Subject: Stronger micro servo for our helicopter and small car kits

Hello,

Our customers break the micro servos we now buy in, on helicopter swashplates and on steering. We want our own coreless digital servo with metal gears, 5,000 a year, at a works cost of no more than 35 euros each.

It has to give 11 kg·cm at 7.4 V. That is a peak, reached now and then, but it should hold 3 kg·cm for a whole run. We need 180° of travel and 60° in 0.10 s without load. Free play at the horn should stay under 1.5°. The rod hooks into the horn 10 mm from the shaft, so at full torque it also pulls sideways with about 108 N, from any side. The bearings should take that without denting.

It drops into frames already in the field. The opening is 23.4 × 12.9 mm, with four M2 screws at 27.8 × 7 mm; older frames have one screw in the middle of each end. There is 22 mm of room below the frame's face, lead not counted, and the shaft may stand up to 12.5 mm above it. Horns have the usual 25-tooth, 4.9 mm spline and an M2.5 screw. Without its lead the servo should weigh no more than 25 g.

Power comes from the receiver, 4.8 to 8.4 V and at most 3 A per servo, through the usual keyed three-way plug with 2.54 mm pitch. Pulses run from 500 to 2,500 µs. The models vibrate, and they are used outdoors in dust and damp grass, but not in rain.

We have our own machine shop, with gear hobbing down to module 0.3, and a moulding shop for plastics and rubber. Regular suppliers do castings, sheet metal, moulded and sintered metal, heat treatment, plating and electronics.

Regards,
Product manager, model kits

**Design reasoning**

**A ratio between 336 and 380**

I start with the motor, because the frame opening limits it most. In 12.9 mm the largest common coreless can is 12 mm across. One 12 mm long gives 5 mN·m at 2.85 A and runs at 38,000 rpm on 7.4 V. Its winding has 2.6 Ω, so a full 8.4 V pack would push 8.4 / 2.6 = 3.2 A through it, more than the receiver allows. I let the board limit the current to 2.7 A, which leaves 4.74 mN·m.

Eleven kg·cm is 1.08 N·m, and friction in the shaft's top bush takes up to 0.10 more. With four meshes assumed at about 93% each, the train passes on 74%. Torque then needs a ratio of at least 1.18 / (0.00474 × 0.74) = 336. Speed allows at most 38,000 × 6 / 600 = 380. I choose 342.

A 10 mm motor would sit easily inside a plain 12 mm case. If torque goes with the square of the diameter, it gives 3.29 mN·m and needs a ratio of 485. Then 60° takes 0.128 s, so it is out.

**Four meshes on three axes**

With 0.7 mm walls in a 12 mm wide top cover, a wheel has 10.6 mm of room. Three meshes would need about 7 : 1 each, and a 63-tooth wheel of module 0.3 is 18.9 mm across. Four meshes fit: 10:48, 11:61, 8:28 and 9:33. The output wheel is 10.2 mm over its teeth.

I want the last two meshes as coarse as possible. At module 0.4 a 33-tooth wheel already has a 13.2 mm pitch circle, so they get 0.3, which our hobs can cut. The fast two must be finer, since 61 teeth at 0.3 are 18.3 mm across. They get module 0.15, below what we hob. I have those two wheels metal injection moulded, which also makes the first wheel and its pinion one piece, and I give them 0.04 mm of backlash for sintering scatter.

The axes stand in a row at +5.5, −0.8 and −6.2 mm from the middle of the case. First and third gear share the middle one. A separate axis for each would put the next at −11.6 mm, outside the end wall. A deck divides the train: fast meshes below, slow ones above, where the top cover's height gives the output wheel a 3.6 mm face.

At stall the last mesh carries 1.18 / (0.00495 × cos 25°) = 263 N. The flank pressure is 0.418 × √(263 × 206,000 / (3.6 × 0.448)) = 2,400 MPa. That calls for 16MnCr5, case-hardened to 58 HRC, for both slow wheels and their pinions. It is a pressure for an occasional stall, not for running.

Servo gears often idle on fixed pins. An 8-tooth pinion of module 0.3 has a 1.86 mm root, so on a 1.5 mm pin only 0.18 mm of wall would remain. I make the second and third pinions solid with their shafts and run 1.5 mm journals in flanged bronze bushes close beside the teeth. Ball bearings at these four places would add cost. The first gear carries little, and idles on a 0.78 mm stub of the third pinion between nylon shims.

**The shaft under a sideways horn**

The output shaft runs in two bearings 8.8 mm apart: a plain phosphor bronze bush, 4 × 9 × 2.4, in the top cover and a flanged 3 × 8 × 2.5 ball bearing in the deck. The gear puts 263 × 5.6 / 8.8 = 167 N on the top one. The horn adds 108 × 13.05 / 8.8 = 160 N in the worst direction. Together that is 327 N. A 9 mm ball bearing has a static rating of 225 N, only 0.7 of that, and would dent. A 10 mm one would leave 6.3 − 5 − 1.25 = 0.05 mm of wall to the bush beside it. The bronze carries the load on 2.2 mm between its chamfers, at 327 / (4 × 2.2) = 37 MPa, without denting. The lower bearing sees at most 96 + 52 = 148 N of its 179 N.

The bush costs torque. At a friction coefficient of 0.15 it takes up to 0.15 × 327 × 0.002 = 0.10 N·m. A limit of 2.5 A would leave 1.11 − 0.10 = 1.01 N·m at the horn, too little, hence the 2.7 A. The spline is thicker than the bush's bore, so the bush goes on the shaft from below and slides into the cover. It stays still there, because friction has a 4.5 mm lever at its outside and only 2 mm at its bore.

The shaft is stainless 420, since its spline stands out in the damp. Moulding forms the 25 spline teeth and the sensor's flat without cutting, which helps the cost. Journals and the four flats for the wheel are ground after hardening.

**A case barely thicker than its motor**

A plastic case would be cheaper, but there is no room for a plastic wall round the can, and it would trap the motor's heat. I use 6061-T6, anodised against damp. Die casting would mean three dies for 5,000 sets a year, with every bore still to be milled, so I mill all three pieces.

Both broad faces swell to a 12.7 mm cylinder round the motor, which leaves 0.1 mm each side in the frame. The walls there go down to 0.31 mm. The bonded can backs them up in the middle case only, and they remain the case's most delicate spot.

The case has three pieces because the slow gears go in from above the deck, and the fast gears, motor and sensor from below. Four M1.4 × 20 screws run from the base through the middle case into the top cover, with a thread-locking patch against vibration. The lugs are part of the top cover, so the top bearing's load reaches the frame without crossing a seam. They have four 2.2 mm holes and an open notch at each end for the older frames.

**Sensing, board and lead**

A potentiometer under the deck takes the shaft's D-shaped tail in a bore 0.04 mm tight, so it reads the horn's shaft with no gear between. It costs less than a magnet and an encoder chip, though its wiper wears. It has no stops, and neither has the output: firmware ends the travel.

The board, 9.5 × 10.3 × 0.8 mm, lies beside the motor, held between a ledge of the bottom cover and the middle case's spigot. Two short wires reach the motor. The three-core lead leaves through a rubber grommet in a recess 2.4 mm deep, where it folds while the servo passes the frame. No wire crosses a moving joint.

**Putting it together**

Bushes go into deck and cover first. They swell the thin walls, so their bores and the neighbouring bearing seats are then sized in one holding. The lower bearing, both pinions and the second gear follow, then the shaft with its bush and wheel, then the top cover. Turned over, the case takes the first gear, the motor, the potentiometer and the board, which is soldered and programmed in the open. The bottom cover closes it. Each seam gets a thin line of sealant that stays soft, free of silicone, whose vapour could foul the brushes and the wiper. For service, four screws free both covers, and the sealant is renewed; the motor and the sensor are bonded in and stay.

**Check against the brief**

- Torque: 1.20 − 0.10 = 1.10 N·m calculated against 1.08, at 2.7 A and after the top bush's friction. This needs at least 73% efficiency, and 2.7 × 2.6 = 7.0 V at the motor, which leaves 0.4 V for board and lead. Neither is shown: at a friction coefficient of 0.15 the third pinion's bushes alone take 0.15 × (238 + 77) × 0.00075 = 0.035 of its 0.32 N·m, or 11%, and 15 °C of warming in the winding uses up the 0.4 V. Before release a longer motor with lower resistance and more torque per ampere, which costs speed, must be worked out, for which the frame leaves 2.2 mm; to be tested.
- Holding 3 kg·cm: with the top bush's share of friction, (0.294 + 0.027) / (342 × 0.74) is 1.27 mN·m, or 0.72 A and 0.72² × 2.6 = 1.3 W. The board turns the drive down before the winding reaches 110 °C. Whether it holds for a whole run is to be tested.
- Speed: 0.09 s per 60° calculated from the motor's no-load speed, before friction in the train and the motor's run-up, which has to be worked out; to be tested.
- Travel and pulses: met, 180° over 500 to 2,500 µs, by firmware.
- Free play: the teeth alone give 0.41°, and the 0.015 mm of play in the top bush adds 0.1°. With the other bearing play and scatter I estimate 1.0°; to be tested.
- Sideways load: met by calculation. The bronze bush bears 37 MPa without denting, as it yields only above 100 MPa, and the lower ball bearing has a static safety of 179 / 148 = 1.2. The bush's wear is to be tested.
- Frame: met for frames with four screws. The body is 23.0 × 12.7 mm in 23.4 × 12.9; it reaches 19.8 of 22 mm below the frame's face over the screw heads, and the shaft stands 11.0 of 12.5 mm above. The notches take screws from 27 mm apart; the older frames' spacing has to be asked.
- Horn, screws and plug: met, with 25 teeth on 4.9 mm, an M2.5 thread, M2 holes at 27.8 × 7 mm and a keyed three-way plug at 2.54 mm.
- Mass: I estimate 23 g against 25: case 8, motor 6, output shaft with gear 3, its bronze bush 1, the rest 5. The longer motor, choke, capacitor and rubber ring come on top and have to be counted. To be weighed.
- Supply: met for 4.8 to 8.4 V, missed on current. The current is held to a mean of 2.7 A, but single drive pulses from a full 8.4 V pack can reach 3.2 A, over the 3 A allowed. Before release a choke and a capacitor at the board's input must smooth them to below 3 A; their size and room have to be worked out, and the result is to be tested with the receiver.
- Vibration: locked screws and a lead bonded in its grommet; to be tested.
- Dust and damp: missed. The case is anodised, the shaft stainless and both seams are sealed, but the shaft has no seal, and the lower ball bearing is open and not stainless. Before release a soft rubber ring on the spline, between horn and case, must be added to keep dust and damp out. Its thickness has to be worked out from the room under the horns, which is to be measured, as is the ring's drag. To be tested.
- Cost: not costed, so the 35 euros aren't shown; all parts have to be priced. Milling without dies, moulded fine gears and shaft, bronze bushes and the potentiometer serve it.

Other trade-offs: there is no clutch, so a crash goes into the teeth. That stays open, since customers break their servos: the tooth roots have to be worked out for it, and a sprung horn added if they fall short. Without power, a load can turn the output. The last two meshes have only 0.02 and 0.025 mm of backlash, so some of a lot may run tight and must be caught at a run-in. The model doesn't have the longer motor, the choke, the capacitor and the rubber ring yet.

design.py (build123d, millimetres) builds the pieces and their assembly, and ends with product, the parts list, where each made piece names the folder of its shop programs. Its other words: bodies: what moves as one, the first standing still; joins: how the copies of a body hold; joints: a tree, each at 0 in the pose drawn; couples: gears, screws, belts and cables; cables: drawn only; order: each copy with the way it comes from, and how far; show: about six seconds of the product at work; stands: false if it is held, hung or bolted down; mounted: what a wall, door or bench holds; yearly: how many are made in a year; spec: the ratings, loads, sizes and flows of such a product; drives: what moves each axis; tools: tool points with their payload; tolerances: datums, sizes and fits that matter, by piece. Part 1 of 2:

FILE: design.py
"""Micro coreless digital servo in an aluminium case: 11 kg cm at 7.4 V, 180 degrees, 342 : 1 in four steel meshes.

The case is drawn upright: x from lug to lug (+ at the output end), y across, z from the base toward the spline."""
import math

from build123d import *


# Case, outside
LENGTH, WIDTH, CORNER_R = 23, 12, 1
LOW_SEAM, HIGH_SEAM, RIM, PAD_TOP, BOSS_TOP = 7.7, 18.7, 26.6, 27, 27.4
RIM_CHAMFER, PAD_CHAMFER, ROOT_R, EDGE_BREAK = 0.3, 0.15, 0.2, 0.1
BOSS_D, SPLINE_HOLE_D = 9.2, 5.2
PAD_R, PAD_END, PAD_HALF, PAD_CORNER_R, PAD_WAIST_R, PAD_HOLLOW_R = 5.3, -10.1, 4.9, 2, 36, 14
LUG_SPAN, LUG_LOW, LUG_TOP, LUG_R = 31.8, 19.7, 21.3, 1.5
LUG_HOLE_D, LUG_PITCH_X, LUG_PITCH_Y = 2.2, 27.8, 7  # for M2 screws, round a frame opening of 23.4 x 12.9, which passes the swell
NOTCH_W, NOTCH_X, NOTCH_R = 2.6, 13.5, 0.8
GROOVES, GROOVE_LOW, GROOVE_PITCH, GROOVE_W, GROOVE_DEPTH, GROOVE_RUNOUT_R = 4, 9.25, 2.2, 1, 0.1, 4
GROOVE_MOTOR_END, GROOVE_OUTPUT_END, GROOVE_STEP = -7.9, 5.2, 1.9
BULGE_D, BULGE_BLEND_R = 12.7, 2.2  # both broad faces swell round the motor
RECESS, RECESS_DEPTH = 2.4, 0.7

# Case screws, M1.4
SCREW_D, SCREW_PITCH, SCREW_L = 1.4, 0.3, 20  # thread and length
SCREW_HEAD_D, SCREW_HEAD_H, SCREW_INSET = 2.2, 0.8, 1.2
SCREW_HOLE_D, TAP_DEPTH, TAP_DRILL_DEPTH = 1.5, 2.8, 3.6
SCREW_X, SCREW_Y = LENGTH / 2 - SCREW_INSET, WIDTH / 2 - SCREW_INSET

# Gear train: module, teeth of the pinion, teeth of the wheel, centre distance
MESHES = [(0.15, 10, 48, 4.275), (0.15, 11, 61, 5.4), (0.3, 8, 28, 5.4), (0.3, 9, 33, 6.3)]
# Pressure angle, the pinion's shift and addendum in modules, and the backlash, which comes off the wheel
TOOTH_FORMS = [(20, 0.45, 0.9, 0.04), (20, 0.5, 0.95, 0.04), (25, 0.35, 0.85, 0.02), (25, 0.4, 0.85, 0.025)]
DEDENDUM, TIP_CLEARANCE = 1.25, 0.3  # in modules
RATIOS = [wheel / pinion for _, pinion, wheel, _ in MESHES]
CENTRES = [centres for *_, centres in MESHES]
OUTPUT_X = 5.5
MID_X = OUTPUT_X - CENTRES[3]
END_X = MID_X - CENTRES[2]
MOTOR_X = MID_X - CENTRES[0]

# Case, inside
WALL, ROOM_CLIP, ROOM_R = 0.7, 2.7, 2.8
SPIGOT_H, SPIGOT_PLAY, SPIGOT_WALL, LEAD_IN = 0.5, 0.02, 0.6, 0.15
PRESS, SLIP, GLUE_GAP = 0.01, 0.015, 0.03  # on the diameter; anodising closes each bore of the case by 0.008
SPIGOT_TOP, SPIGOT_LOW = HIGH_SEAM + SPIGOT_H, LOW_SEAM - SPIGOT_H
DECK_LOW, DECK = 16.3, 17.9  # the two slow meshes run above the deck, the two fast ones under it
FIRST_WELL_D, FIRST_WELL_ROOF, PINION_WELL_D, SECOND_WELL_D = 7.7, 14.8, 2.8, 9.6
STEP_X, STEP_CEILING, CEILING = -4.4, 20.5, 24.5
FLOOR, FLOOR_R, LEDGE_W = 0.6, 2.1, 0.5
MOTOR_ROOM_D, MOTOR_ROOM_FLOOR, CAP_ROOM_D = 12.08, 2.2, 10.4
LOW_SPIGOT_X, LOW_SPIGOT_R = 0, 0.3
WIRE_ROOM_X, WIRE_ROOM_R = -1, 2.1

# The second and third pinion are cut on their shafts, and each runs between two flanged bushes
BUSH_BORE, BUSH_D, BUSH_L, BUSH_FLANGE_D, BUSH_FLANGE_T = 1.5, 2.5, DECK - DECK_LOW, 3.1, 0.2
BUSH_SEAT_L, BUSH_PRESS = BUSH_L + 0.1, 0.03  # once the bush is in, its bore and the bearing seat beside it are sized again
RUNNING_PLAY, FLOAT = 0.015, 0.05  # on the diameter, and along the axis each way
JOURNAL_D, JOURNAL_L, COLLAR_D, COLLAR_L = BUSH_BORE - RUNNING_PLAY, 1.75, 1.8, 0.2
PINION_LOW = DECK + BUSH_FLANGE_T + FLOAT + COLLAR_L
SECOND_PINION_L = STEP_CEILING - BUSH_FLANGE_T - FLOAT - COLLAR_L - PINION_LOW
THIRD_PINION_L = CEILING - BUSH_FLANGE_T - FLOAT - COLLAR_L - PINION_LOW

# Wheels: lower face, width, and the seat that each is pressed on
SECOND_LOW, SECOND_FACE, SQUARE_AF = 14.8, 1, 1.1  # the square is finished in one pass and gauged to +-0.008 across its flats
THIRD_FACE, THIRD_SEAT_D = 1.7, 2.7  # on the third pinion's teeth, which are turned down to a shoulder; their ground lands centre it
OUTPUT_LOW, OUTPUT_FACE, OUTPUT_HUB_D = 20.45, 3.6, 5.2
DRIVE_AF, DRIVE_D, DRIVE_CORNER_R = 3.5, 3.9, 0.85  # four flats on the output shaft, ground to +-0.004 across; the wheel's hole has round corners
WHEEL_PRESS, PINION_PRESS = 0.015, 0.01  # across the output's flats, and across the smaller seats of the two pinions

# The first gear idles between two shims on a stub of the third pinion
STUB_D, STUB_PLAY, SHIM_BORE, SHIM_D, SHIM_T = 0.8, 0.02, 0.9, 2, 0.3
FIRST_FACE, FIRST_HUB_D, FIRST_HUB_L, FIRST_L = 0.7, 2.2, 0.4, 2.6

# Bearings of the output shaft: bore, outside, width of their room. The top one is a plain bush that stays on the shaft and floats between
# spline and wheel; the low one is an open flanged ball bearing MF83 in the deck
TOP_BEARING, LOW_BEARING, LOW_FLANGE = (4, 9, 2.5), (3, 8, 2.5), (9.2, 0.6)
RING_WALL = 0.6
TOP_BEARING_LOW, LOW_BEARING_LOW = 24.2, DECK - LOW_BEARING[2]
TOP_BUSH_LOW, TOP_BUSH_TOP = TOP_BEARING_LOW + FLOAT, TOP_BEARING_LOW + TOP_BEARING[2] - FLOAT
TOP_BUSH_DRAG = 0.1  # N m, at full torque
FLANGE_SEAT_D = 9.3
TOP_SEAT_D, LOW_SEAT_D = TOP_BEARING[1] + SLIP, LOW_BEARING[1] - PRESS / 2  # H6 and N7 once anodised

# Output shaft
SPLINE_TEETH, SPLINE_D, SPLINE_ROOT_D, SPLINE_LAND = 25, 4.9, 4.3, 0.1  # 25T micro servo spline
SPLINE_LOW, SPLINE_TIP, SPLINE_CHAMFER = TOP_BEARING_LOW + TOP_BEARING[2], 30.7, 0.35
HORN_THREAD, HORN_PITCH, HORN_SINK_D = 2.5, 0.45, 2.8  # M2.5 horn screw
HORN_ARM = 10  # the rated load's lever
HORN_DEPTH, HORN_DRILL_DEPTH = 4, 5.2
NECK_D, END_PLAY = 3.4, 0.1  # the neck clears the third wheel and bears on the low bearing
TAIL, TAIL_FLAT, TAIL_FLAT_L = 10.6, 1, 2.8  # the flat, from the axis, turns the potentiometer

# Coreless motor 12 x 12, sold with its pinion on
MOTOR_D, MOTOR_L, MOTOR_FACE, MOTOR_CAP_D, MOTOR_CAP_L = 12, 12, 13, 10, 1.5
MOTOR_NOSE_D, MOTOR_NOSE_L, MOTOR_SHAFT_D, MOTOR_SHAFT_L, MOTOR_PINION_L = 2.8, 0.4, 0.8, 1.5, 1
MOTOR_TAG_R, MOTOR_TAG_ANGLES, MOTOR_TAG_Z = 5.6, (-31, 31), 1.8
MOTOR_OHMS, MOTOR_RPM, MOTOR_STALL, EFFICIENCY = 2.6, 38000, 0.005, 0.74  # at 7.4 V; N m
VOLTS, CURRENT_LIMIT = 7.4, 2.7  # A; the board holds the mean current to this
FIRST_LOW = MOTOR_FACE + SHIM_T + FLOAT

# Potentiometer with a hollow acetal shaft, whose D bore is pressed over the output's tail and leaves no play
POT_D, POT_H, POT_TOP, POT_PLAY = 8.6, 2.6, 13, 0.1
POT_KEY_D, POT_KEY_R, POT_KEY_ANGLE = 2.2, 3.9, 240
POT_SHAFT_D, POT_GRIP = 4.4, 0.04
POT_PIN_D, POT_PIN_Y, POT_PIN_PITCH, POT_PIN_L = 0.4, 3.7, 1.4, 4.7
POT_KEY = (OUTPUT_X + POT_KEY_R * math.cos(math.radians(POT_KEY_ANGLE)), POT_KEY_R * math.sin(math.radians(POT_KEY_ANGLE)))
WIRE_ROOM_TOP = POT_TOP - POT_H

# Control board, beside the motor and against the middle case, its holes, and the insulator on the floor
BOARD_T, BOARD_PLAY, BOARD_X, BOARD_R, FILM_T = 0.8, 0.15, 1.15, 0.5, 0.1
BOARD_LOW = SPIGOT_LOW - BOARD_T
LEDGE = BOARD_LOW - FLOAT
LEAD_HOLE_D, WIRE_HOLE_D, HOLE_ROW_X, HOLE_PITCH = 0.75, 0.6, 2.2, 1.45
LEAD_HOLES = [(HOLE_ROW_X, k * HOLE_PITCH) for k in (-1, 0, 1)]  # signal, plus, ground
MOTOR_HOLES = [(HOLE_ROW_X, k * HOLE_PITCH) for k in (-2, 2)]
POT_HOLES = [(OUTPUT_X + k * POT_PIN_PITCH, POT_PIN_Y) for k in (1, 0, -1)]  # 3.3 V, wiper, ground

# The lead leaves in a recess at the base's edge, into which it folds while the servo passes the frame
LEAD_D, MOTOR_WIRE_D = 1.1, 0.6
EXIT_W, EXIT_H, EXIT_Z, EXIT_X, EXIT_WALL = 4.6, 2.2, 2.6, 9.1, 0.8
NICHE_W, NICHE_H, NICHE_R, NICHE_ROOF = 5.8, 4.3, 1.5, 4.9
GROMMET_FLANGE, GROMMET_FLANGE_T, GROMMET_LIP, GROMMET_LIP_T, LEAD_GRIP = 0.8, 0.8, 0.35, 0.6, 0.15
PLUG_L, PLUG_W, PLUG_T, PLUG_PITCH, PLUG_KEY = 14, 7.8, 2.6, 2.54, 0.6  # JR servo plug
PLUG_X, PLUG_Y, PLUG_Z, LOOP_X, LOOP_R = 7, (PLUG_W - BULGE_D) / 2, -1.8, 12.5, 3.3

UP = (Align.CENTER, Align.CENTER, Align.MIN)
DOWN = (Align.CENTER, Align.CENTER, Align.MAX)


def level(z):
    return Plane.XY.offset(z)


def edges_at(shape, z):
    return shape.edges().filter_by(lambda e: all(abs(e.position_at(t).Z - z) < 1e-4 for t in (0, 0.3, 1)))


def polar(r, degrees):
    return r * math.cos(math.radians(degrees)), r * math.sin(math.radians(degrees))


def bore(d, low, high, mouth=None, lead_in=LEAD_IN):
    """The room of a round seat about z, with a lead-in at its "low" or "high" mouth."""
    r, a, b = d / 2, lead_in * (mouth == "low"), lead_in * (mouth == "high")
    wall = [(r + a, low), (r, low + a), (r, high - b), (r + b, high)]
    with BuildPart() as room:
        with BuildSketch(Plane.XZ):
            Polygon((0, low), *dict.fromkeys(wall), (0, high), align=None)
        revolve(axis=Axis.Z)
    return room.part


def turned(profile):
    """A solid of revolution about z, from radii and heights that rise."""
    with BuildPart() as solid:
        with BuildSketch(Plane.XZ):
            Polygon((0, profile[0][1]), *profile, (0, profile[-1][1]), align=None)
        revolve(axis=Axis.Z)
    return solid.part


def drilled(d, low, depth):
    """The room of a blind hole drilled upward, with the 140 degree point."""
    with BuildPart() as room:
        with BuildSketch(Plane.XZ):
            Polygon((0, low), (d / 2, low), (d / 2, low + depth), (0, low + depth + d / 2 * math.tan(math.radians(20))), align=None)
        revolve(axis=Axis.Z)
    return room.part


# ---------------------------------------------------------------- outlines

def body_outline():
    with BuildSketch() as outline:
        RectangleRounded(LENGTH, WIDTH, CORNER_R)
    return outline.sketch


def bulged_outline():
    with BuildSketch() as outline:
        RectangleRounded(LENGTH, WIDTH, CORNER_R)
        with Locations((MOTOR_X, 0)):
            Circle(BULGE_D / 2)
        fillet(outline.vertices().filter_by(lambda v: abs(v.X - MOTOR_X) < BULGE_D / 4), BULGE_BLEND_R)
    return outline.sketch


def room_outline(inset=0.0, start=None, start_r=ROOM_R):
    """The room inside the walls, its corners clipped for the screws; from x = start on, if that is given."""
    x, y = LENGTH / 2 - WALL - inset, WIDTH / 2 - WALL - inset
    clip = ROOM_CLIP - inset * (2 - math.sqrt(2))
    end = [(x - clip, -y), (x, clip - y), (x, y - clip), (x - clip, y)]
    other = [(-a, -b) for a, b in end] if start is None else [(start, y), (start, -y)]
    with BuildSketch() as outline:
        Polygon(*end, *other, align=None)
        if start is not None:
            fillet(outline.vertices().group_by(Axis.X)[0], start_r)
        fillet(outline.vertices().filter_by(lambda v: start is None or v.X > x - clip - 1e-4), ROOM_R - inset)
    return outline.sketch


def lug_outline():
    with BuildSketch() as outline:
        RectangleRounded(LUG_SPAN, WIDTH, LUG_R)
        with Locations((LUG_SPAN / 2, 0), (-LUG_SPAN / 2, 0)):
            SlotCenterToCenter(LUG_SPAN - 2 * NOTCH_X, NOTCH_W, mode=Mode.SUBTRACT)
        fillet(outline.vertices().filter_by(lambda v: abs(v.X) > LUG_SPAN / 2 - 1e-4 and abs(v.Y) < NOTCH_W), NOTCH_R)
    return outline.sketch


def pad_outline():
    """Round about the output, with hollow sides and a hollow end that touch the rounded corners."""
    head, corner = Vector(OUTPUT_X, 0), Vector(PAD_END + PAD_CORNER_R, PAD_HALF - PAD_CORNER_R)
    a, b, span = PAD_R + PAD_WAIST_R, PAD_CORNER_R + PAD_WAIST_R, (corner - head).length
    waist = head + (corner - head).normalized().rotate(Axis.Z, -math.degrees(math.acos((a * a + span * span - b * b) / (2 * a * span)))) * a
    hollow = Vector(corner.X - math.sqrt((PAD_HOLLOW_R + PAD_CORNER_R) ** 2 - corner.Y ** 2), 0)
    touches = [head + (waist - head) * (PAD_R / a), corner + (waist - corner) * (PAD_CORNER_R / b), corner + (hollow - corner).normalized() * PAD_CORNER_R]
    p, q, r = touches
    p2, q2, r2 = (Vector(t.X, -t.Y) for t in touches)
    with BuildSketch() as outline:
        with BuildLine():
            ThreePointArc(p2, (OUTPUT_X + PAD_R, 0), p)
            RadiusArc(p, q, PAD_WAIST_R)
            RadiusArc(q, r, -PAD_CORNER_R)
            RadiusArc(r, r2, PAD_HOLLOW_R)
            RadiusArc(r2, q2, -PAD_CORNER_R)
            RadiusArc(q2, p2, PAD_WAIST_R)
        make_face()
    return outline.sketch


def groove_places():
    """Lower edge of each groove, the x at which it runs out on the broad faces, and the end that it wraps round."""
    lows = [GROOVE_LOW + k * GROOVE_PITCH for k in range(GROOVES)]
    return [(z, GROOVE_MOTOR_END, -1) for z in lows] + [(z, GROOVE_OUTPUT_END - k * GROOVE_STEP, 1) for k, z in enumerate(lows)]


GROOVE_RUNOUT = math.sqrt(GROOVE_DEPTH * (2 * GROOVE_RUNOUT_R - GROOVE_DEPTH))


def groove_outline(start, end):
    deep, x, y = start + end * GROOVE_RUNOUT, end * (LENGTH / 2 - GROOVE_DEPTH), WIDTH / 2 - GROOVE_DEPTH
    with BuildSketch() as outline:
        with BuildLine():
            FilletPolyline((deep, y), (x, y), (x, -y), (deep, -y), radius=CORNER_R - GROOVE_DEPTH)
            for side in (1, -1):
                TangentArc((deep, side * y), (start, side * WIDTH / 2), tangent=(-end, 0))
            Polyline((start, WIDTH / 2), (start, WIDTH), (end * LENGTH, WIDTH), (end * LENGTH, -WIDTH), (start, -WIDTH), (start, -WIDTH / 2))
        make_face()
    return outline.sketch


def exit_outline(more=0.0):
    """The lead's hole, seen from the output end, about its middle."""
    with BuildSketch() as outline:
        SlotOverall(EXIT_W + 2 * more, EXIT_H + 2 * more)
    return outline.sketch


def niche_outline():
    """The lead's recess, seen from the output end; it is open toward the base."""
    with BuildSketch() as outline:
        RectangleRounded(NICHE_W, 2 * NICHE_H, NICHE_R)
    return outline.sketch


def low_spigot_outline():
    return room_outline(SPIGOT_PLAY, LOW_SPIGOT_X, LOW_SPIGOT_R)


def wire_room_outline():
    return room_outline(SPIGOT_WALL, WIRE_ROOM_X, WIRE_ROOM_R)


def board_outline():
    return room_outline(BOARD_PLAY, BOARD_X, BOARD_R)


def floor_outline(inset=0.0, end=EXIT_X - EXIT_WALL):
    """The bottom cover's floor, from the motor to the wall that holds the grommet."""
    start = MOTOR_X - FLOOR_R
    with BuildSketch() as outline:
        with Locations(((start + end) / 2, 0)):
            RectangleRounded(end - start, WIDTH - 2 * (WALL + LEDGE_W + inset), FLOOR_R)
    return outline.sketch


def insulator_outline():
    """Under the motor's tags and the wires; it ends short of the grommet."""
    return floor_outline(BOARD_PLAY, EXIT_X - EXIT_WALL - GROMMET_FLANGE_T - BOARD_PLAY)


def bay_outline(inset=0.0):
    """The board's bay in the bottom cover: the room's outline, round at the motor's end."""
    room, half = room_outline(inset), WIDTH / 2 - WALL - inset
    with BuildSketch() as outline:
        add(room)
        with Locations((MOTOR_X, 0)):
            Rectangle(LENGTH, WIDTH, align=(Align.MAX, Align.CENTER), mode=Mode.SUBTRACT)
        with BuildLine():
            ThreePointArc((MOTOR_X, half), (MOTOR_X - half, 0), (MOTOR_X, -half))
            Line((MOTOR_X, -half), (MOTOR_X, half))
        make_face()
    return outline.sketch


def involute(angle):
    return math.tan(angle) - angle


def gear_outline(module, teeth, pressure_angle, shift, tip, backlash=0.0):
    """Involute spur teeth with fully rounded roots, out to the radius tip, the first one on x."""
    alpha, pitch, step = math.radians(pressure_angle), module * teeth / 2, 360 / teeth
    base, root = pitch * math.cos(alpha), pitch + module * (shift - DEDENDUM)

    def half(r):  # half the angle that a tooth fills at this radius
        thickness = math.pi / 2 + 2 * shift * math.tan(alpha) - backlash / module
        return math.degrees(thickness / teeth + involute(alpha) - involute(math.acos(min(base / r, 1))))

    foot = max(base, root + 0.4 * root * math.radians(step - 2 * half(root + module / 2)))
    flank = (foot, foot + 0.4 * (tip - foot), tip)
    with BuildSketch() as outline:
        with BuildLine():
            for k in range(teeth):
                a = k * step
                for side in (-1, 1):
                    ThreePointArc(*(polar(r, a + side * half(r)) for r in flank))
                Line(polar(tip, a - half(tip)), polar(tip, a + half(tip)))
                ThreePointArc(polar(foot, a + half(foot)), polar(root, a + step / 2), polar(foot, a + step - half(foot)))
        make_face()
    return outline.sketch


def pinion_form(mesh):
    """Module, teeth, pressure angle, shift, tip radius and backlash."""
    (module, teeth, *_), (angle, shift, addendum, _) = MESHES[mesh], TOOTH_FORMS[mesh]
    return module, teeth, angle, shift, module * (teeth / 2 + shift + addendum), 0


def wheel_form(mesh):
    """The same for the wheel, which is shifted to suit its pinion at their centre distance."""
    (module, pinion, teeth, centres), (angle, pinion_shift, _, backlash) = MESHES[mesh], TOOTH_FORMS[mesh]
    alpha = math.radians(angle)
    working = math.acos(module * (pinion + teeth) / 2 * math.cos(alpha) / centres)
    shift = (pinion + teeth) * (involute(working) - involute(alpha)) / (2 * math.tan(alpha)) - pinion_shift
    return module, teeth, angle, shift, centres - module * (pinion / 2 + pinion_shift - DEDENDUM + TIP_CLEARANCE), backlash


def third_seat_outline():
    """The toothed hole of the third wheel, tight all round on its pinion's teeth; its grooves end round, like their lands."""
    module, teeth, angle, shift, tip, _ = pinion_form(3)
    grooves = gear_outline(module, teeth, angle, shift - PINION_PRESS / module / 2, tip)
    with BuildSketch() as outline:
        add(grooves)
        Circle((THIRD_SEAT_D - PINION_PRESS) / 2, mode=Mode.INTERSECT)
    return outline.sketch


def flats_outline(sides, across):
    """A square or hexagon with a flat toward x."""
    with BuildSketch() as outline:
        RegularPolygon(across / 2, sides, major_radius=False, rotation=180 / sides)
    return outline.sketch


def output_seat_outline():
    """The hole of the output wheel, tight on the shaft's flats and clear of the round between them."""
    with BuildSketch() as outline:
        RectangleRounded(DRIVE_AF - WHEEL_PRESS, DRIVE_AF - WHEEL_PRESS, DRIVE_CORNER_R)
    return outline.sketch


def spline_outline():
    pitch, land = 360 / SPLINE_TEETH, math.degrees(SPLINE_LAND / SPLINE_D)
    tooth = [(SPLINE_ROOT_D, land - pitch / 2), (SPLINE_D, -land), (SPLINE_D, land), (SPLINE_ROOT_D, pitch / 2 - land)]
    with BuildSketch() as outline:
        Polygon(*(polar(d / 2, k * pitch + a) for k in range(SPLINE_TEETH) for d, a in tooth), align=None)
    return outline.sketch


# ---------------------------------------------------------------- case

def make_top_cover():
    body, lugs, pad = body_outline(), lug_outline(), pad_outline()
    room, deep_room = room_outline(), room_outline(start=STEP_X)
    with BuildPart() as roots:  # the fillet between the lugs and the end walls
        with Locations((0, 0, LUG_TOP)):
            Box(LUG_SPAN, 2 * WIDTH, ROOT_R, align=DOWN)
        with BuildSketch(level(LUG_TOP)):
            add(body)
        extrude(amount=2 * ROOT_R)
        fillet(edges_at(roots.part, LUG_TOP).filter_by(lambda e: abs(e.center().X) < NOTCH_X and abs(e.center().Y) < WIDTH - 1), ROOT_R)
        with Locations((0, 0, LUG_TOP)):
            Box(2 * NOTCH_X - NOTCH_W - 4 * EDGE_BREAK, WIDTH, 4 * ROOT_R, mode=Mode.INTERSECT)
    with BuildPart() as cover:
        with BuildSketch(level(HIGH_SEAM)):
            add(body)
        extrude(amount=RIM - HIGH_SEAM)
        chamfer(edges_at(cover.part, RIM), RIM_CHAMFER)
        with BuildSketch(level(RIM)):
            add(pad)
        extrude(amount=PAD_TOP - RIM)
        chamfer(edges_at(cover.part, PAD_TOP), PAD_CHAMFER)
        fillet(cover.faces().filter_by(Plane.XY).sort_by(Axis.Z)[-2].inner_wires()[0].edges(), ROOT_R)
        with Locations((OUTPUT_X, 0, PAD_TOP)):
            Cylinder(BOSS_D / 2, BOSS_TOP - PAD_TOP, align=UP)
        chamfer(edges_at(cover.part, BOSS_TOP), PAD_CHAMFER)
        fillet(cover.faces().filter_by(Plane.XY).sort_by(Axis.Z)[-2].inner_wires()[0].edges(), ROOT_R)
        # Lugs
        with BuildSketch(level(LUG_LOW)):
            add(lugs)
        extrude(amount=LUG_TOP - LUG_LOW)
        add(roots.part)
        with GridLocations(LUG_PITCH_X, LUG_PITCH_Y, 2, 2):
            add(bore(LUG_HOLE_D, LUG_LOW, LUG_TOP, "high", EDGE_BREAK), mode=Mode.SUBTRACT)
        # Gear room in two levels
        with BuildSketch(level(HIGH_SEAM)):
            add(room)
        extrude(amount=STEP_CEILING - HIGH_SEAM, mode=Mode.SUBTRACT)
        with BuildSketch(level(STEP_CEILING)):
            add(deep_room)
        extrude(amount=CEILING - STEP_CEILING, mode=Mode.SUBTRACT)
        # Seat of the output's bush, and the seats of the two upper pin bushes
        with Locations((OUTPUT_X, 0)):
            add(bore(TOP_SEAT_D, CEILING, TOP_BUSH_TOP, "low"), mode=Mode.SUBTRACT)
            add(bore(SPLINE_HOLE_D, TOP_BUSH_TOP, BOSS_TOP), mode=Mode.SUBTRACT)
        with Locations((MID_X, 0, CEILING), (END_X, 0, STEP_CEILING)):
            add(bore(BUSH_D, 0, BUSH_SEAT_L, "low", EDGE_BREAK), mode=Mode.SUBTRACT)
        # Tapped corners
        with GridLocations(2 * SCREW_X, 2 * SCREW_Y, 2, 2):
            add(bore(SCREW_D, HIGH_SEAM, HIGH_SEAM + TAP_DEPTH, "low", EDGE_BREAK), mode=Mode.SUBTRACT)
            add(drilled(SCREW_D - SCREW_PITCH, HIGH_SEAM, TAP_DRILL_DEPTH), mode=Mode.SUBTRACT)
    return cover.part


def make_middle_case():
    body, spigot, low_spigot = bulged_outline(), room_outline(SPIGOT_PLAY), low_spigot_outline()
    deck, wire_room = room_outline(SPIGOT_WALL), wire_room_outline()
    grooves = [(z, groove_outline(start, end)) for z, start, end in groove_places()]
    with BuildPart() as case:
        with BuildSketch(level(LOW_SEAM)):
            add(body)
        extrude(amount=HIGH_SEAM - LOW_SEAM)
        for z, groove in grooves:
            with BuildSketch(level(z)):
                add(groove)
            extrude(amount=GROOVE_W, mode=Mode.SUBTRACT)
        # Two spigots locate the covers
        with BuildSketch(level(HIGH_SEAM)):
            add(spigot)
        extrude(amount=SPIGOT_H)
        with BuildSketch(level(SPIGOT_LOW)):
            add(low_spigot)
        extrude(amount=SPIGOT_H)
        chamfer(edges_at(case.part, SPIGOT_TOP) + edges_at(case.part, SPIGOT_LOW), LEAD_IN)
        # The deck, with the seats of the low bearing and of two bushes
        with BuildSketch(level(DECK)):
            add(deck)
        extrude(amount=SPIGOT_TOP - DECK, mode=Mode.SUBTRACT)
        with Locations((OUTPUT_X, 0)):
            add(bore(FLANGE_SEAT_D, DECK - LOW_FLANGE[1], DECK), mode=Mode.SUBTRACT)
            add(bore(LOW_SEAT_D, POT_TOP, DECK - LOW_FLANGE[1], "high"), mode=Mode.SUBTRACT)
        with Locations((MID_X, 0), (END_X, 0)):
            add(bore(BUSH_D, DECK_LOW, DECK, "high", EDGE_BREAK), mode=Mode.SUBTRACT)
        # From below: motor bore, wells of the first and second gear, wire room and the potentiometer's keyed pocket
        with Locations((MOTOR_X, 0)):
            add(bore(MOTOR_D + GLUE_GAP, LOW_SEAM, MOTOR_FACE, "low", EDGE_BREAK), mode=Mode.SUBTRACT)
        with Locations((END_X, 0)):
            add(bore(SECOND_WELL_D, MOTOR_FACE, DECK_LOW), mode=Mode.SUBTRACT)
        with Locations((MID_X, 0)):
            add(bore(FIRST_WELL_D, SPIGOT_LOW, FIRST_WELL_ROOF), mode=Mode.SUBTRACT)
            add(bore(PINION_WELL_D, FIRST_WELL_ROOF, DECK_LOW), mode=Mode.SUBTRACT)
        with BuildSketch(level(SPIGOT_LOW)):
            add(wire_room)
        extrude(amount=WIRE_ROOM_TOP - SPIGOT_LOW, mode=Mode.SUBTRACT)
        with BuildSketch(level(WIRE_ROOM_TOP)):
            with Locations((OUTPUT_X, 0)):
                Circle((POT_D + POT_PLAY) / 2)
            with Locations(POT_KEY):
                Circle((POT_KEY_D + POT_PLAY) / 2)
        extrude(amount=POT_H, mode=Mode.SUBTRACT)
        with GridLocations(2 * SCREW_X, 2 * SCREW_Y, 2, 2):
            add(bore(SCREW_HOLE_D, LOW_SEAM, HIGH_SEAM), mode=Mode.SUBTRACT)
    return case.part


def make_bottom_cover():
    body, niche, hole = bulged_outline(), niche_outline(), exit_outline()
    steps = [(LEDGE, bay_outline()), (NICHE_ROOF, bay_outline(LEDGE_W)), (FLOOR, floor_outline())]
    with BuildPart() as cover:
        with BuildSketch():
            add(body)
        extrude(amount=LOW_SEAM)
        with BuildSketch():
            with GridLocations(LENGTH, WIDTH, 2, 2):
                RectangleRounded(2 * RECESS, 2 * RECESS, RECESS - SCREW_INSET)
        extrude(amount=RECESS_DEPTH, mode=Mode.SUBTRACT)
        with GridLocations(2 * SCREW_X, 2 * SCREW_Y, 2, 2):
            add(bore(SCREW_HOLE_D, RECESS_DEPTH, LOW_SEAM), mode=Mode.SUBTRACT)
        # The board's bay with its ledge, the floor, and the motor's room
        for z, outline in steps:
            with BuildSketch(level(z)):
                add(outline)
            extrude(amount=LOW_SEAM - z, mode=Mode.SUBTRACT)
        with Locations((MOTOR_X, 0)):
            add(bore(MOTOR_ROOM_D, MOTOR_ROOM_FLOOR, LOW_SEAM), mode=Mode.SUBTRACT)
            add(bore(CAP_ROOM_D, FLOOR, MOTOR_ROOM_FLOOR), mode=Mode.SUBTRACT)
        # The lead's recess and the grommet's hole
        with BuildSketch(Plane.YZ.offset(EXIT_X)):
            add(niche)
        extrude(amount=LENGTH / 2 - EXIT_X, mode=Mode.SUBTRACT)
        with BuildSketch(Plane.YZ.offset(EXIT_X)):
            with Locations((0, EXIT_Z)):
                add(hole)
        extrude(amount=-EXIT_WALL, mode=Mode.SUBTRACT)
    return cover.part


# From the thrust face of the flange
BUSH_PROFILE = [(BUSH_FLANGE_D / 2, 0), (BUSH_FLANGE_D / 2, BUSH_FLANGE_T), ((BUSH_D + BUSH_PRESS) / 2, BUSH_FLANGE_T),
                ((BUSH_D + BUSH_PRESS) / 2, BUSH_FLANGE_T + BUSH_L - LEAD_IN), ((BUSH_D + BUSH_PRESS) / 2 - LEAD_IN, BUSH_FLANGE_T + BUSH_L)]


def make_pin_bush():
    with BuildPart() as bush:
        add(turned(BUSH_PROFILE))
        add(bore(BUSH_BORE, 0, BUSH_FLANGE_T + BUSH_L, "low", FLOAT), mode=Mode.SUBTRACT)
    return bush.part


def make_top_bush():
    bore_d, outside, _ = TOP_BEARING
    with BuildPart() as bush:
        Cylinder(outside / 2, TOP_BUSH_TOP - TOP_BUSH_LOW, align=UP)
        Cylinder(bore_d / 2, TOP_BUSH_TOP - TOP_BUSH_LOW, align=UP, mode=Mode.SUBTRACT)
        chamfer(bush.edges().filter_by(GeomType.CIRCLE), EDGE_BREAK)
    return bush.part


# ---------------------------------------------------------------- gears

def make_first_gear():  # its teeth are finer than the shop's hobs, so wheel and pinion are moulded as one
    wheel, pinion = gear_outline(*wheel_form(0)), gear_outline(*pinion_form(1))
    with BuildPart() as gear:
        Cylinder(FIRST_HUB_D / 2, FIRST_HUB_L, align=UP)
        with BuildSketch(level(FIRST_HUB_L)):
            add(wheel, rotation=180 / MESHES[0][2])
        extrude(amount=FIRST_FACE)
        with BuildSketch(level(FIRST_HUB_L)):
            add(pinion)
        extrude(amount=FIRST_L - FIRST_HUB_L)
        add(bore(STUB_D, 0, FIRST_L, "high", FLOAT), mode=Mode.SUBTRACT)
    return gear.part


SECOND_TURN = 180 / MESHES[2][1]  # the second pinion stands with a gap toward the third wheel


def make_second_gear():  # moulded for the same reason
    wheel, hole = gear_outline(*wheel_form(1)), flats_outline(4, SQUARE_AF - PINION_PRESS)
    with BuildPart() as gear:
        with BuildSketch():
            add(wheel, rotation=-SECOND_TURN)
            add(hole, mode=Mode.SUBTRACT)
        extrude(amount=SECOND_FACE)
    return gear.part


def make_third_gear():
    wheel, hole = gear_outline(*wheel_form(2)), third_seat_outline()
    with BuildPart() as gear:
        with BuildSketch():
            add(wheel)
            add(hole, mode=Mode.SUBTRACT)
        extrude(amount=THIRD_FACE)
    return gear.part


OUTPUT_L = TOP_BEARING_LOW - OUTPUT_LOW


def make_output_gear():  # its hub keeps the top bush under the spline
    wheel, hole = gear_outline(*wheel_form(3)), output_seat_outline()
    with BuildPart() as gear:
        extrude(wheel, amount=OUTPUT_FACE, dir=(0, 0, 1))
        Cylinder(OUTPUT_HUB_D / 2, OUTPUT_L, align=UP)
        extrude(hole, amount=OUTPUT_L, dir=(0, 0, 1), mode=Mode.SUBTRACT)
    return gear.part


def upper_end(teeth_top):
    """Collar and journal above a pinion's teeth: radius and height."""
    shoulder, end = teeth_top + COLLAR_L, teeth_top + COLLAR_L + JOURNAL_L
    return [(COLLAR_D / 2, teeth_top), (COLLAR_D / 2, shoulder), (JOURNAL_D / 2, shoulder), (JOURNAL_D / 2, end - LEAD_IN), (JOURNAL_D / 2 - LEAD_IN, end)]


def lower_end(*tip):
    """The same below the teeth, beginning with the points of its tip."""
    return [*tip, (JOURNAL_D / 2, -COLLAR_L), (COLLAR_D / 2, -COLLAR_L), (COLLAR_D / 2, 0)]


# Heights on the pinions, from the lower end of their teeth
SQUARE_Z, STUB_Z, STUB_ROOT_Z = SECOND_LOW - PINION_LOW, MOTOR_FACE + SHIM_T / 2 - PINION_LOW, -COLLAR_L - JOURNAL_L
STUB_R = (STUB_D - STUB_PLAY) / 2
SECOND_ENDS = lower_end((SQUARE_AF / 2 - FLOAT, SQUARE_Z), (JOURNAL_D / 2, SQUARE_Z + LEAD_IN)), upper_end(SECOND_PINION_L)
THIRD_ENDS = lower_end((STUB_R - EDGE_BREAK, STUB_Z), (STUB_R, STUB_Z + EDGE_BREAK), (STUB_R, STUB_ROOT_Z), (JOURNAL_D / 2, STUB_ROOT_Z)), upper_end(THIRD_PINION_L)


def make_second_pinion():
    teeth, square = gear_outline(*pinion_form(2)), flats_outline(4, SQUARE_AF)
    with BuildPart() as pinion:
        add(turned(SECOND_ENDS[0] + SECOND_ENDS[1]))
        extrude(teeth, amount=SECOND_PINION_L, dir=(0, 0, 1))
        with BuildSketch(level(SQUARE_Z)):
            Circle(COLLAR_D / 2)
            add(square, mode=Mode.SUBTRACT)
        extrude(amount=SECOND_FACE, mode=Mode.SUBTRACT)
    return pinion.part


def make_third_pinion():
    teeth = gear_outline(*pinion_form(3))
    with BuildPart() as pinion:
        extrude(teeth, amount=THIRD_PINION_L, dir=(0, 0, 1))
        with BuildSketch():
            Circle(THIRD_SEAT_D)
            Circle(THIRD_SEAT_D / 2, mode=Mode.SUBTRACT)
        extrude(amount=THIRD_FACE, mode=Mode.SUBTRACT)
        Cone(THIRD_SEAT_D / 2 - LEAD_IN, THIRD_SEAT_D / 2 - LEAD_IN + THIRD_PINION_L, THIRD_PINION_L, align=UP, mode=Mode.INTERSECT)
        add(turned(THIRD_ENDS[0] + THIRD_ENDS[1]))
    return pinion.part


# Heights on the output shaft, from the underside of its spline
TAIL_Z, LOW_SHOULDER_Z, DRIVE_Z, JOURNAL_Z, TIP_Z = (z - SPLINE_LOW for z in (TAIL, DECK + END_PLAY, OUTPUT_LOW, TOP_BEARING_LOW, SPLINE_TIP))
LOW_JOURNAL_D, TOP_JOURNAL_D = LOW_BEARING[0] - PRESS / 2, TOP_BEARING[0] - RUNNING_PLAY  # g5 slides in the ball bearing; the top one runs in its bush
SHAFT_PROFILE = [(LOW_JOURNAL_D / 2 - 2 * LEAD_IN, TAIL_Z), (LOW_JOURNAL_D / 2, TAIL_Z + 2 * LEAD_IN), (LOW_JOURNAL_D / 2, LOW_SHOULDER_Z), (NECK_D / 2, LOW_SHOULDER_Z),
                 (NECK_D / 2, DRIVE_Z), (DRIVE_D / 2, DRIVE_Z + (DRIVE_D - NECK_D) / 2), (DRIVE_D / 2, JOURNAL_Z), (TOP_JOURNAL_D / 2, JOURNAL_Z + EDGE_BREAK), (TOP_JOURNAL_D / 2, 0)]


def make_output_shaft():
    spline, square = spline_outline(), flats_outline(4, DRIVE_AF)
    with BuildPart() as shaft:
        extrude(spline, amount=TIP_Z, dir=(0, 0, 1))
        Cone(SPLINE_D / 2 - SPLINE_CHAMFER + TIP_Z, SPLINE_D / 2 - SPLINE_CHAMFER, TIP_Z, align=UP, mode=Mode.INTERSECT)
        # Journals, the wheel's four flats and the potentiometer's flat
        add(turned(SHAFT_PROFILE))
        with BuildSketch(level(DRIVE_Z)):
            Circle(SPLINE_D / 2)
            add(square, mode=Mode.SUBTRACT)
        extrude(amount=OUTPUT_L, mode=Mode.SUBTRACT)
        with Locations((TAIL_FLAT, 0, TAIL_Z)):
            Box(NECK_D, NECK_D, TAIL_FLAT_L, align=(Align.MIN, Align.CENTER, Align.MIN), mode=Mode.SUBTRACT)
        with Locations((0, 0, TIP_Z)):
            CounterSinkHole(HORN_THREAD / 2, HORN_SINK_D / 2, HORN_DEPTH, 90)
            Hole((HORN_THREAD - HORN_PITCH) / 2, HORN_DRILL_DEPTH)
    return shaft.part


# ---------------------------------------------------------------- board, insulator, grommet

def make_control_board():
    outline = board_outline()
    with BuildPart() as board:
        with BuildSketch():
            add(outline)
            with Locations(*LEAD_HOLES):
                Circle(LEAD_HOLE_D / 2, mode=Mode.SUBTRACT)
            with Locations(*MOTOR_HOLES, *POT_HOLES):
                Circle(WIRE_HOLE_D / 2, mode=Mode.SUBTRACT)
        extrude(amount=BOARD_T)
    return board.part


def make_insulator():
    outline = insulator_outline()
    with BuildPart() as film:
        extrude(outline, amount=FILM_T, dir=(0, 0, 1))
    return film.part


def make_grommet():
    """Along z through the wall, whose outer face is z = 0: a lip outside, and a flange all round inside that takes a pull."""
    lip, neck, flange = exit_outline(GROMMET_LIP), exit_outline(), exit_outline(GROMMET_FLANGE)
    with BuildPart() as grommet:
        extrude(lip, amount=GROMMET_LIP_T, dir=(0, 0, 1))
        chamfer(edges_at(grommet.part, GROMMET_LIP_T), GROMMET_LIP)
        extrude(neck, amount=EXIT_WALL, dir=(0, 0, -1))
        with BuildSketch(level(-EXIT_WALL)):
            add(flange)
        extrude(amount=-GROMMET_FLANGE_T)
        with BuildSketch():
            SlotOverall(3 * LEAD_D, LEAD_D - LEAD_GRIP)
        extrude(amount=EXIT_WALL + GROMMET_FLANGE_T, both=True, mode=Mode.SUBTRACT)
    return grommet.part


# ---------------------------------------------------------------- bought parts

def make_case_screw():
    with BuildPart() as screw:
        Cylinder(SCREW_HEAD_D / 2, SCREW_HEAD_H, align=UP)
        fillet(edges_at(screw.part, SCREW_HEAD_H), SCREW_HEAD_H / 2)
        Cylinder(SCREW_D / 2, SCREW_L, align=DOWN)
        chamfer(edges_at(screw.part, -SCREW_L), SCREW_PITCH / 2)
        for plane in (Plane.XZ, Plane.YZ):  # cross recess PH00
            with BuildSketch(plane):
                Polygon((-0.65, SCREW_HEAD_H), (-0.2, 0.1), (0.2, 0.1), (0.65, SCREW_HEAD_H), align=None)
            extrude(amount=0.15, both=True, mode=Mode.SUBTRACT)
    return screw.part


def make_inner_ring(bore_d, _, width):
    with BuildPart() as ring:
        Cylinder(bore_d / 2 + RING_WALL, width, align=UP)
        Cylinder(bore_d / 2, width, align=UP, mode=Mode.SUBTRACT)
        chamfer(ring.edges().filter_by(GeomType.CIRCLE).group_by(SortBy.RADIUS)[0], EDGE_BREAK)
    return ring.part


def make_outer_ring(bore_d, outside, width, flange=None):  # balls and cage are drawn as part of it
    with BuildPart() as ring:
        Cylinder(outside / 2, width, align=UP)
        chamfer(ring.edges().filter_by(GeomType.CIRCLE), EDGE_BREAK)
        if flange:
            with Locations((0, 0, width)):
                Cylinder(flange[0] / 2, flange[1], align=DOWN)
        Cylinder(bore_d / 2 + RING_WALL + 0.02, width, align=UP, mode=Mode.SUBTRACT)
        with Locations((0, 0, 0), (0, 0, width)):
            Cylinder(outside / 2 - RING_WALL, 0.3, mode=Mode.SUBTRACT)
    return ring.part


def make_shim():
    with BuildPart() as shim:
        Cylinder(SHIM_D / 2, SHIM_T, align=UP)
        Cylinder(SHIM_BORE / 2, SHIM_T, align=UP, mode=Mode.SUBTRACT)
    return shim.part


def make_motor_can():
    """Front face on z = 0; the brush cap carries two solder tags."""
    with BuildPart() as can:
        Cylinder(MOTOR_D / 2, MOTOR_L - MOTOR_CAP_L, align=DOWN)
        fillet(edges_at(can.part, 0), 0.4)
        Cylinder(MOTOR_CAP_D / 2, MOTOR_L, align=DOWN)
        Cylinder(MOTOR_NOSE_D / 2, MOTOR_NOSE_L, align=UP)
        with Locations(*(Rot(0, 0, angle) * Pos(MOTOR_TAG_R, 0, MOTOR_TAG_Z - MOTOR_FACE) for angle in MOTOR_TAG_ANGLES)):
            Box(1, 0.8, 0.2, align=(Align.MAX, Align.CENTER, Align.CENTER))
        with Locations((0, 0, MOTOR_NOSE_L)):
            Hole(MOTOR_SHAFT_D / 2 + 0.015, MOTOR_L - 1 + MOTOR_NOSE_L)
    return can.part


def make_motor_shaft():
    with BuildPart() as shaft:
        with Locations((0, 0, MOTOR_SHAFT_L)):
            Cylinder(MOTOR_SHAFT_D / 2, MOTOR_SHAFT_L + MOTOR_L - 1.05, align=DOWN)
        chamfer(edges_at(shaft.part, MOTOR_SHAFT_L), EDGE_BREAK)
    return shaft.part


def make_motor_pinion():
    """Hobbed steel, which the motor's maker presses on flush with the shaft's tip before the brush cap is closed."""
    teeth = gear_outline(*pinion_form(0))
    with BuildPart() as pinion:
        extrude(teeth, amount=MOTOR_PINION_L, dir=(0, 0, -1))
        Cylinder((MOTOR_SHAFT_D - PRESS / 2) / 2, MOTOR_PINION_L, align=DOWN, mode=Mode.SUBTRACT)
    return pinion.part


def make_pot_body():
    """Front face on z = 0, with a key at its rim and three pins at the back."""
    with BuildPart() as pot:
        Cylinder(POT_D / 2, POT_H, align=DOWN)
        with Locations(polar(POT_KEY_R, POT_KEY_ANGLE)):
            Cylinder(POT_KEY_D / 2, POT_H, align=DOWN)
        chamfer(edges_at(pot.part, 0), EDGE_BREAK)
        with Locations(*((x - OUTPUT_X, y, -POT_H) for x, y in POT_HOLES)):
            Cylinder(POT_PIN_D / 2, POT_PIN_L, align=DOWN)
        Hole(POT_SHAFT_D / 2 + 0.015, POT_H)
    return pot.part


def make_pot_shaft():
    with BuildPart() as shaft:
        Cylinder(POT_SHAFT_D / 2, POT_H, align=DOWN)
        with BuildSketch():
            Circle((LOW_JOURNAL_D - POT_GRIP) / 2)
            with Locations((TAIL_FLAT - POT_GRIP / 2, 0)):
                Rectangle(POT_SHAFT_D, POT_SHAFT_D, align=(Align.MIN, Align.CENTER), mode=Mode.SUBTRACT)
        extrude(amount=-POT_H, mode=Mode.SUBTRACT)
        chamfer(shaft.faces().sort_by(Axis.Z)[-1].inner_wires()[0].edges(), LEAD_IN)
    return shaft.part


def make_plug():
    """The wires enter at z = 0; two clipped edges key it in the receiver."""
    with BuildPart() as plug:
        Box(PLUG_T, PLUG_W, PLUG_L, align=UP)
        chamfer(plug.edges().filter_by(Axis.Z).group_by(Axis.X)[0], PLUG_KEY)
        with GridLocations(0, PLUG_PITCH, 1, 3):
            Box(1.6, 1.6, 2, align=UP, mode=Mode.SUBTRACT)
            with Locations((0, 0, PLUG_L)):
                Box(0.9, 0.9, 6, align=DOWN, mode=Mode.SUBTRACT)
            with Locations((PLUG_T / 2, 0, 9)):
                Box(0.8, 1.5, 3, mode=Mode.SUBTRACT)
    return plug.part


# ---------------------------------------------------------------- assembly

LYING = Location(Plane((0, 0, BULGE_D / 2), x_dir=(0, 1, 0), z_dir=(1, 0, 0)))


def on(x, z):
    """The place of a piece on the axis at x, at height z above the base."""
    return LYING * Pos(x, 0, z)


def point(x, y, z):
    return [z, x, y + BULGE_D / 2]


def way(x, y, z):
    return [z, x, y]

if __name__ == "__main__":
    screw, bush, shim = make_case_screw(), make_pin_bush(), make_shim()
    assembly = Compound(children=[
        LYING * make_middle_case(),  # Middle case-1
        LYING * make_top_cover(),  # Top cover-1
        LYING * make_bottom_cover(),  # Bottom cover-1
        *[LYING * corner * Pos(0, 0, RECESS_DEPTH) * Rot(180, 0, 0) * screw for corner in GridLocations(2 * SCREW_X, 2 * SCREW_Y, 2, 2)],  # Case screw
        on(OUTPUT_X, SPLINE_LOW) * make_output_shaft(),  # Output shaft-1
        on(OUTPUT_X, OUTPUT_LOW) * make_output_gear(),  # Output gear-1
        on(OUTPUT_X, TOP_BUSH_LOW) * make_top_bush(),  # Top bush-1
        on(OUTPUT_X, LOW_BEARING_LOW) * make_outer_ring(*LOW_BEARING, LOW_FLANGE),  # Low bearing outer ring-1
        on(OUTPUT_X, LOW_BEARING_LOW) * make_inner_ring(*LOW_BEARING),  # Low bearing inner ring-1
        on(MID_X, PINION_LOW) * make_third_pinion(),  # Third pinion-1
        on(MID_X, PINION_LOW) * make_third_gear(),  # Third gear-1
        on(END_X, PINION_LOW) * Rot(0, 0, SECOND_TURN) * make_second_pinion(),  # Second pinion-1
        on(END_X, SECOND_LOW) * Rot(0, 0, SECOND_TURN) * make_second_gear(),  # Second gear-1
        on(MID_X, FIRST_LOW) * make_first_gear(),  # First gear-1
        *[on(x, DECK + BUSH_FLANGE_T) * Rot(180, 0, 0) * bush for x in (MID_X, END_X)],  # Pin bush
        *[on(x, z - BUSH_FLANGE_T) * bush for x, z in ((MID_X, CEILING), (END_X, STEP_CEILING))],  # Pin bush
        *[on(MID_X, z) * shim for z in (DECK_LOW - SHIM_T, MOTOR_FACE)],  # Middle shim
        on(MOTOR_X, MOTOR_FACE) * make_motor_can(),  # Motor can-1
        on(MOTOR_X, MOTOR_FACE) * make_motor_shaft(),  # Motor shaft-1
        on(MOTOR_X, MOTOR_FACE + MOTOR_SHAFT_L) * make_motor_pinion(),  # Motor pinion-1
        on(OUTPUT_X, POT_TOP) * make_pot_body(),  # Potentiometer body-1
        on(OUTPUT_X, POT_TOP) * make_pot_shaft(),  # Potentiometer shaft-1
        on(0, BOARD_LOW) * make_control_board(),  # Control board-1
        on(0, FLOOR) * make_insulator(),  # Insulator-1
        LYING * Location(Plane((EXIT_X, 0, EXIT_Z), x_dir=(0, 1, 0), z_dir=(1, 0, 0))) * make_grommet(),  # Grommet-1
        LYING * Pos(PLUG_X, PLUG_Y, PLUG_Z) * Rot(0, -90, 0) * make_plug(),  # Plug-1
    ])

AXIS, BACK = way(0, 0, 1), way(0, 0, -1)
INWARD, OUTWARD = way(-1, 0, 0), way(1, 0, 0)
RATIO = math.prod(RATIOS)
STALL = round(MOTOR_STALL * CURRENT_LIMIT * MOTOR_OHMS / VOLTS * RATIO * EFFICIENCY - TOP_BUSH_DRAG, 2)  # 1.10 N m at the current limit
BLUE = "#0a4fd0 anodised aluminium"
STAINLESS = {"material": "stainless steel 420", "finish": "stainless steel"}
GEAR_STEEL = {"material": "case-hardening steel 16MnCr5", "finish": "steel"}
MOTOR = "coreless servo motor 12 x 12 with hardened steel pinion, module 0.15, 10 teeth; 7.4 V, 38000 rpm, stall 5 mN m at 2.85 A"
POT = "servo potentiometer 8.6 mm, 5k linear, without stops, hollow acetal shaft for a 3 mm D shaft, board pins"
MF83 = "flanged miniature ball bearing MF83 3 x 8 x 2.5, open, static 179 N"


def lead_wire(k, colour):
    """From its hole in the board, in a bend that gives it slack, through the grommet, to the plug."""
    (x, y), side = LEAD_HOLES[k], k - 1
    return {"d": LEAD_D, "finish": colour + " plastic", "through": [
        ["case", point(x, y, BOARD_LOW), BACK],
        ["case", point(x + BOARD_LOW - EXIT_Z, side * LEAD_D, EXIT_Z), OUTWARD],
        ["case", point(LOOP_X, side * LEAD_D, EXIT_Z), OUTWARD],
        ["case", point(LOOP_X + LOOP_R, PLUG_Y / 2 + side * LEAD_D, EXIT_Z - LOOP_R), way(0, -0.3, -1)],
        ["case", point(LOOP_X, PLUG_Y + side * LEAD_D, EXIT_Z - 2 * LOOP_R), INWARD],
        ["case", point(PLUG_X, PLUG_Y + side * PLUG_PITCH, PLUG_Z), INWARD]]}


def motor_wire(k, colour):
    """From its hole in the board to a tag of the motor."""
    (x, y), (tag_x, tag_y) = MOTOR_HOLES[k], polar(MOTOR_TAG_R, MOTOR_TAG_ANGLES[k])
    return {"d": MOTOR_WIRE_D, "finish": colour + " plastic", "through": [
        ["case", point(x, y, BOARD_LOW), BACK],
        ["case", point(x, y, MOTOR_TAG_Z + x - MOTOR_X - tag_x), BACK],
        ["case", point(MOTOR_X + tag_x, tag_y, MOTOR_TAG_Z), INWARD]]}


product = {
    "name": "Micro coreless digital servo, 11 kg cm",
    "yearly": 5000,
    "pieces": {
        "Top cover": {"folder": "top_cover", "material": "aluminium 6061-T6", "finish": BLUE,
                      "threads": [{"male": False, "d": SCREW_D, "pitch": SCREW_PITCH, "from": [a * SCREW_X, b * SCREW_Y, HIGH_SEAM], "to": [a * SCREW_X, b * SCREW_Y, HIGH_SEAM + TAP_DEPTH]}
                                  for a in (-1, 1) for b in (-1, 1)]},
        "Middle case": {"folder": "middle_case", "material": "aluminium 6061-T6", "finish": BLUE},
        "Bottom cover": {"folder": "bottom_cover", "material": "aluminium 6061-T6", "finish": BLUE},
        "Output shaft": {"folder": "output_shaft", **STAINLESS},
        "Output gear": {"folder": "output_gear", **GEAR_STEEL},
        "Third pinion": {"folder": "third_pinion", **GEAR_STEEL},
        "Third gear": {"folder": "third_gear", **GEAR_STEEL},
        "Second pinion": {"folder": "second_pinion", **GEAR_STEEL},
        "Second gear": {"folder": "second_gear", "material": "alloy steel 42CrMo4", "finish": "steel"},
        "First gear": {"folder": "first_gear", **STAINLESS},
        "Pin bush": {"folder": "pin_bush", "material": "phosphor bronze", "finish": "bronze"},
        "Top bush": {"folder": "top_bush", "material": "phosphor bronze", "finish": "bronze"},
        "Control board": {"folder": "control_board", "material": "FR4", "finish": "green plastic"},
        "Insulator": {"folder": "insulator", "material": "PET", "finish": "#d08a1e plastic"},
        "Grommet": {"folder": "grommet", "material": "rubber NBR", "finish": "black rubber"},
        "Case screw": {"bought": "precision pan head screw M1.4 x 20, head 2.2, cross recess, thread-locking patch", "material": "stainless steel", "finish": "stainless steel", "grams": 0.24,
                       "threads": [{"male": True, "d": SCREW_D, "pitch": SCREW_PITCH, "from": [0, 0, 0], "to": [0, 0, -SCREW_L]}]},
        "Low bearing outer ring": {"bought": MF83, "material": "bearing steel", "finish": "steel", "grams": 0.49},
        "Low bearing inner ring": {"bought": MF83, "material": "bearing steel", "finish": "steel", "grams": 0.13},
        "Middle shim": {"bought": "nylon shim washer 0.9 x 2 x 0.3", "material": "PA6", "finish": "white plastic", "grams": 0.001},
        "Motor can": {"bought": MOTOR, "material": "steel, nickel plated", "finish": "nickel", "grams": 5.9},
        "Motor shaft": {"bought": MOTOR, "material": "stainless steel", "finish": "steel", "grams": 0.05},
        "Motor pinion": {"bought": MOTOR, "material": "hardened steel", "finish": "steel", "grams": 0.012},
        "Potentiometer body": {"bought": POT, "material": "PBT-GF30", "finish": "black plastic", "grams": 0.25},
        "Potentiometer shaft": {"bought": POT, "material": "acetal (POM)", "finish": "white plastic", "grams": 0.03},
        "Plug": {"bought": "JR servo plug, 3 way, 2.54 mm, keyed, 3 A", "material": "PA6", "finish": "black plastic", "grams": 0.4},
    },
    "bodies": {
        "case": ["Middle case-1"],
        "output": ["Output shaft-1", "Output gear-1", "Low bearing inner ring-1", "Potentiometer shaft-1"],
        "third gear": ["Third pinion-1", "Third gear-1"],
        "second gear": ["Second pinion-1", "Second gear-1"],
        "first gear": ["First gear-1"],
        "rotor": ["Motor shaft-1", "Motor pinion-1"],
    },
    "joins": [
        ["Low bearing outer ring-1", "Middle case-1", "press"],
        ["Output gear-1", "Output shaft-1", "press"],
        ["Potentiometer shaft-1", "Output shaft-1", "press"],
        ["Third gear-1", "Third pinion-1", "press"],
        ["Second gear-1", "Second pinion-1", "press"],
        *[[f"Pin bush-{k}", case, "press"] for k, case in enumerate(2 * ["Middle case-1"] + 2 * ["Top cover-1"], 1)],
        ["Motor can-1", "Middle case-1", "glue"],  # epoxy, put on the can 2.5 to 4.5 behind its face, so that none reaches the gears; the bead at the bore's mouth is wiped off
        ["Potentiometer body-1", "Middle case-1", "glue"],
        ["Control board-1", "Potentiometer body-1", "solder"],
        ["Insulator-1", "Bottom cover-1", "glue"],  # self-adhesive
    ],
    "joints": [
        # 500 to 2500 microseconds; the firmware ends the travel, and with no supply the output turns all round
        {"name": "output", "type": "hinge", "on": "case", "moves": "output", "at": point(OUTPUT_X, 0, TOP_BEARING_LOW), "axis": AXIS, "range": [-90, 90]},
        {"name": "third gear", "type": "hinge", "on": "case", "moves": "third gear", "at": point(MID_X, 0, PINION_LOW), "axis": AXIS},
        {"name": "second gear", "type": "hinge", "on": "case", "moves": "second gear", "at": point(END_X, 0, PINION_LOW), "axis": AXIS},
        {"name": "first gear", "type": "hinge", "on": "case", "moves": "first gear", "at": point(MID_X, 0, FIRST_LOW), "axis": AXIS},
        {"name": "rotor", "type": "hinge", "on": "case", "moves": "rotor", "at": point(MOTOR_X, 0, MOTOR_FACE), "axis": AXIS},
    ],
    "couples": [
        {"follows": "third gear", "drive": "output", "ratio": -RATIOS[3], "between": ["Third pinion-1", "Output gear-1"]},
        {"follows": "second gear", "drive": "third gear", "ratio": -RATIOS[2], "between": ["Second pinion-1", "Third gear-1"]},
        {"follows": "first gear", "drive": "second gear", "ratio": -RATIOS[1], "between": ["First gear-1", "Second gear-1"]},
        {"follows": "rotor", "drive": "first gear", "ratio": -RATIOS[0], "between": ["Motor pinion-1", "First gear-1"]},
    ],
    "drives": [{"joint": "output", "by": ["Motor can-1", "Motor shaft-1"], "rated": round(STALL / 3, 2), "peak": STALL, "speed": round(MOTOR_RPM * 6 / RATIO), "brake": False}],
    "tools": [{"on": "Output shaft-1", "at": point(OUTPUT_X + HORN_ARM, 0, SPLINE_TIP), "payload_kg": 11}],  # the first hole of the user's horn
    # Rail VBAT: 4.8 to 8.4 V from the receiver, 20 mA at rest, 2.7 A at stall; red and brown cores (26 AWG) to J1.
    # Rail 3V3: regulator U2 on the board, 10 mA; feeds the controller U1, the potentiometer and the thermistor.
    # Motor: bridge Q1 to Q4 (5 A; each gate has its own line, so it drives, brakes and coasts), holes M1, red and blue wires (28 AWG).
    # Current: U1 reads the shunt R7 in each pulse and narrows the pulses at 2.7 A.
    # Heat: from that current and the thermistor RT1 beside the motor's can, U1 turns the drive down before the winding reaches 110 C.
    # Potentiometer: ADC input of U1; its three pins stand in the holes RV1.
    # Command: orange core, J1, through R1 to the capture input of U1. No holding brake or stop button: without pulses U1 lets the motor coast.
    "cables": [
        lead_wire(0, "orange"), lead_wire(1, "red"), lead_wire(2, "brown"),
        motor_wire(0, "red"), motor_wire(1, "blue"),
    ],
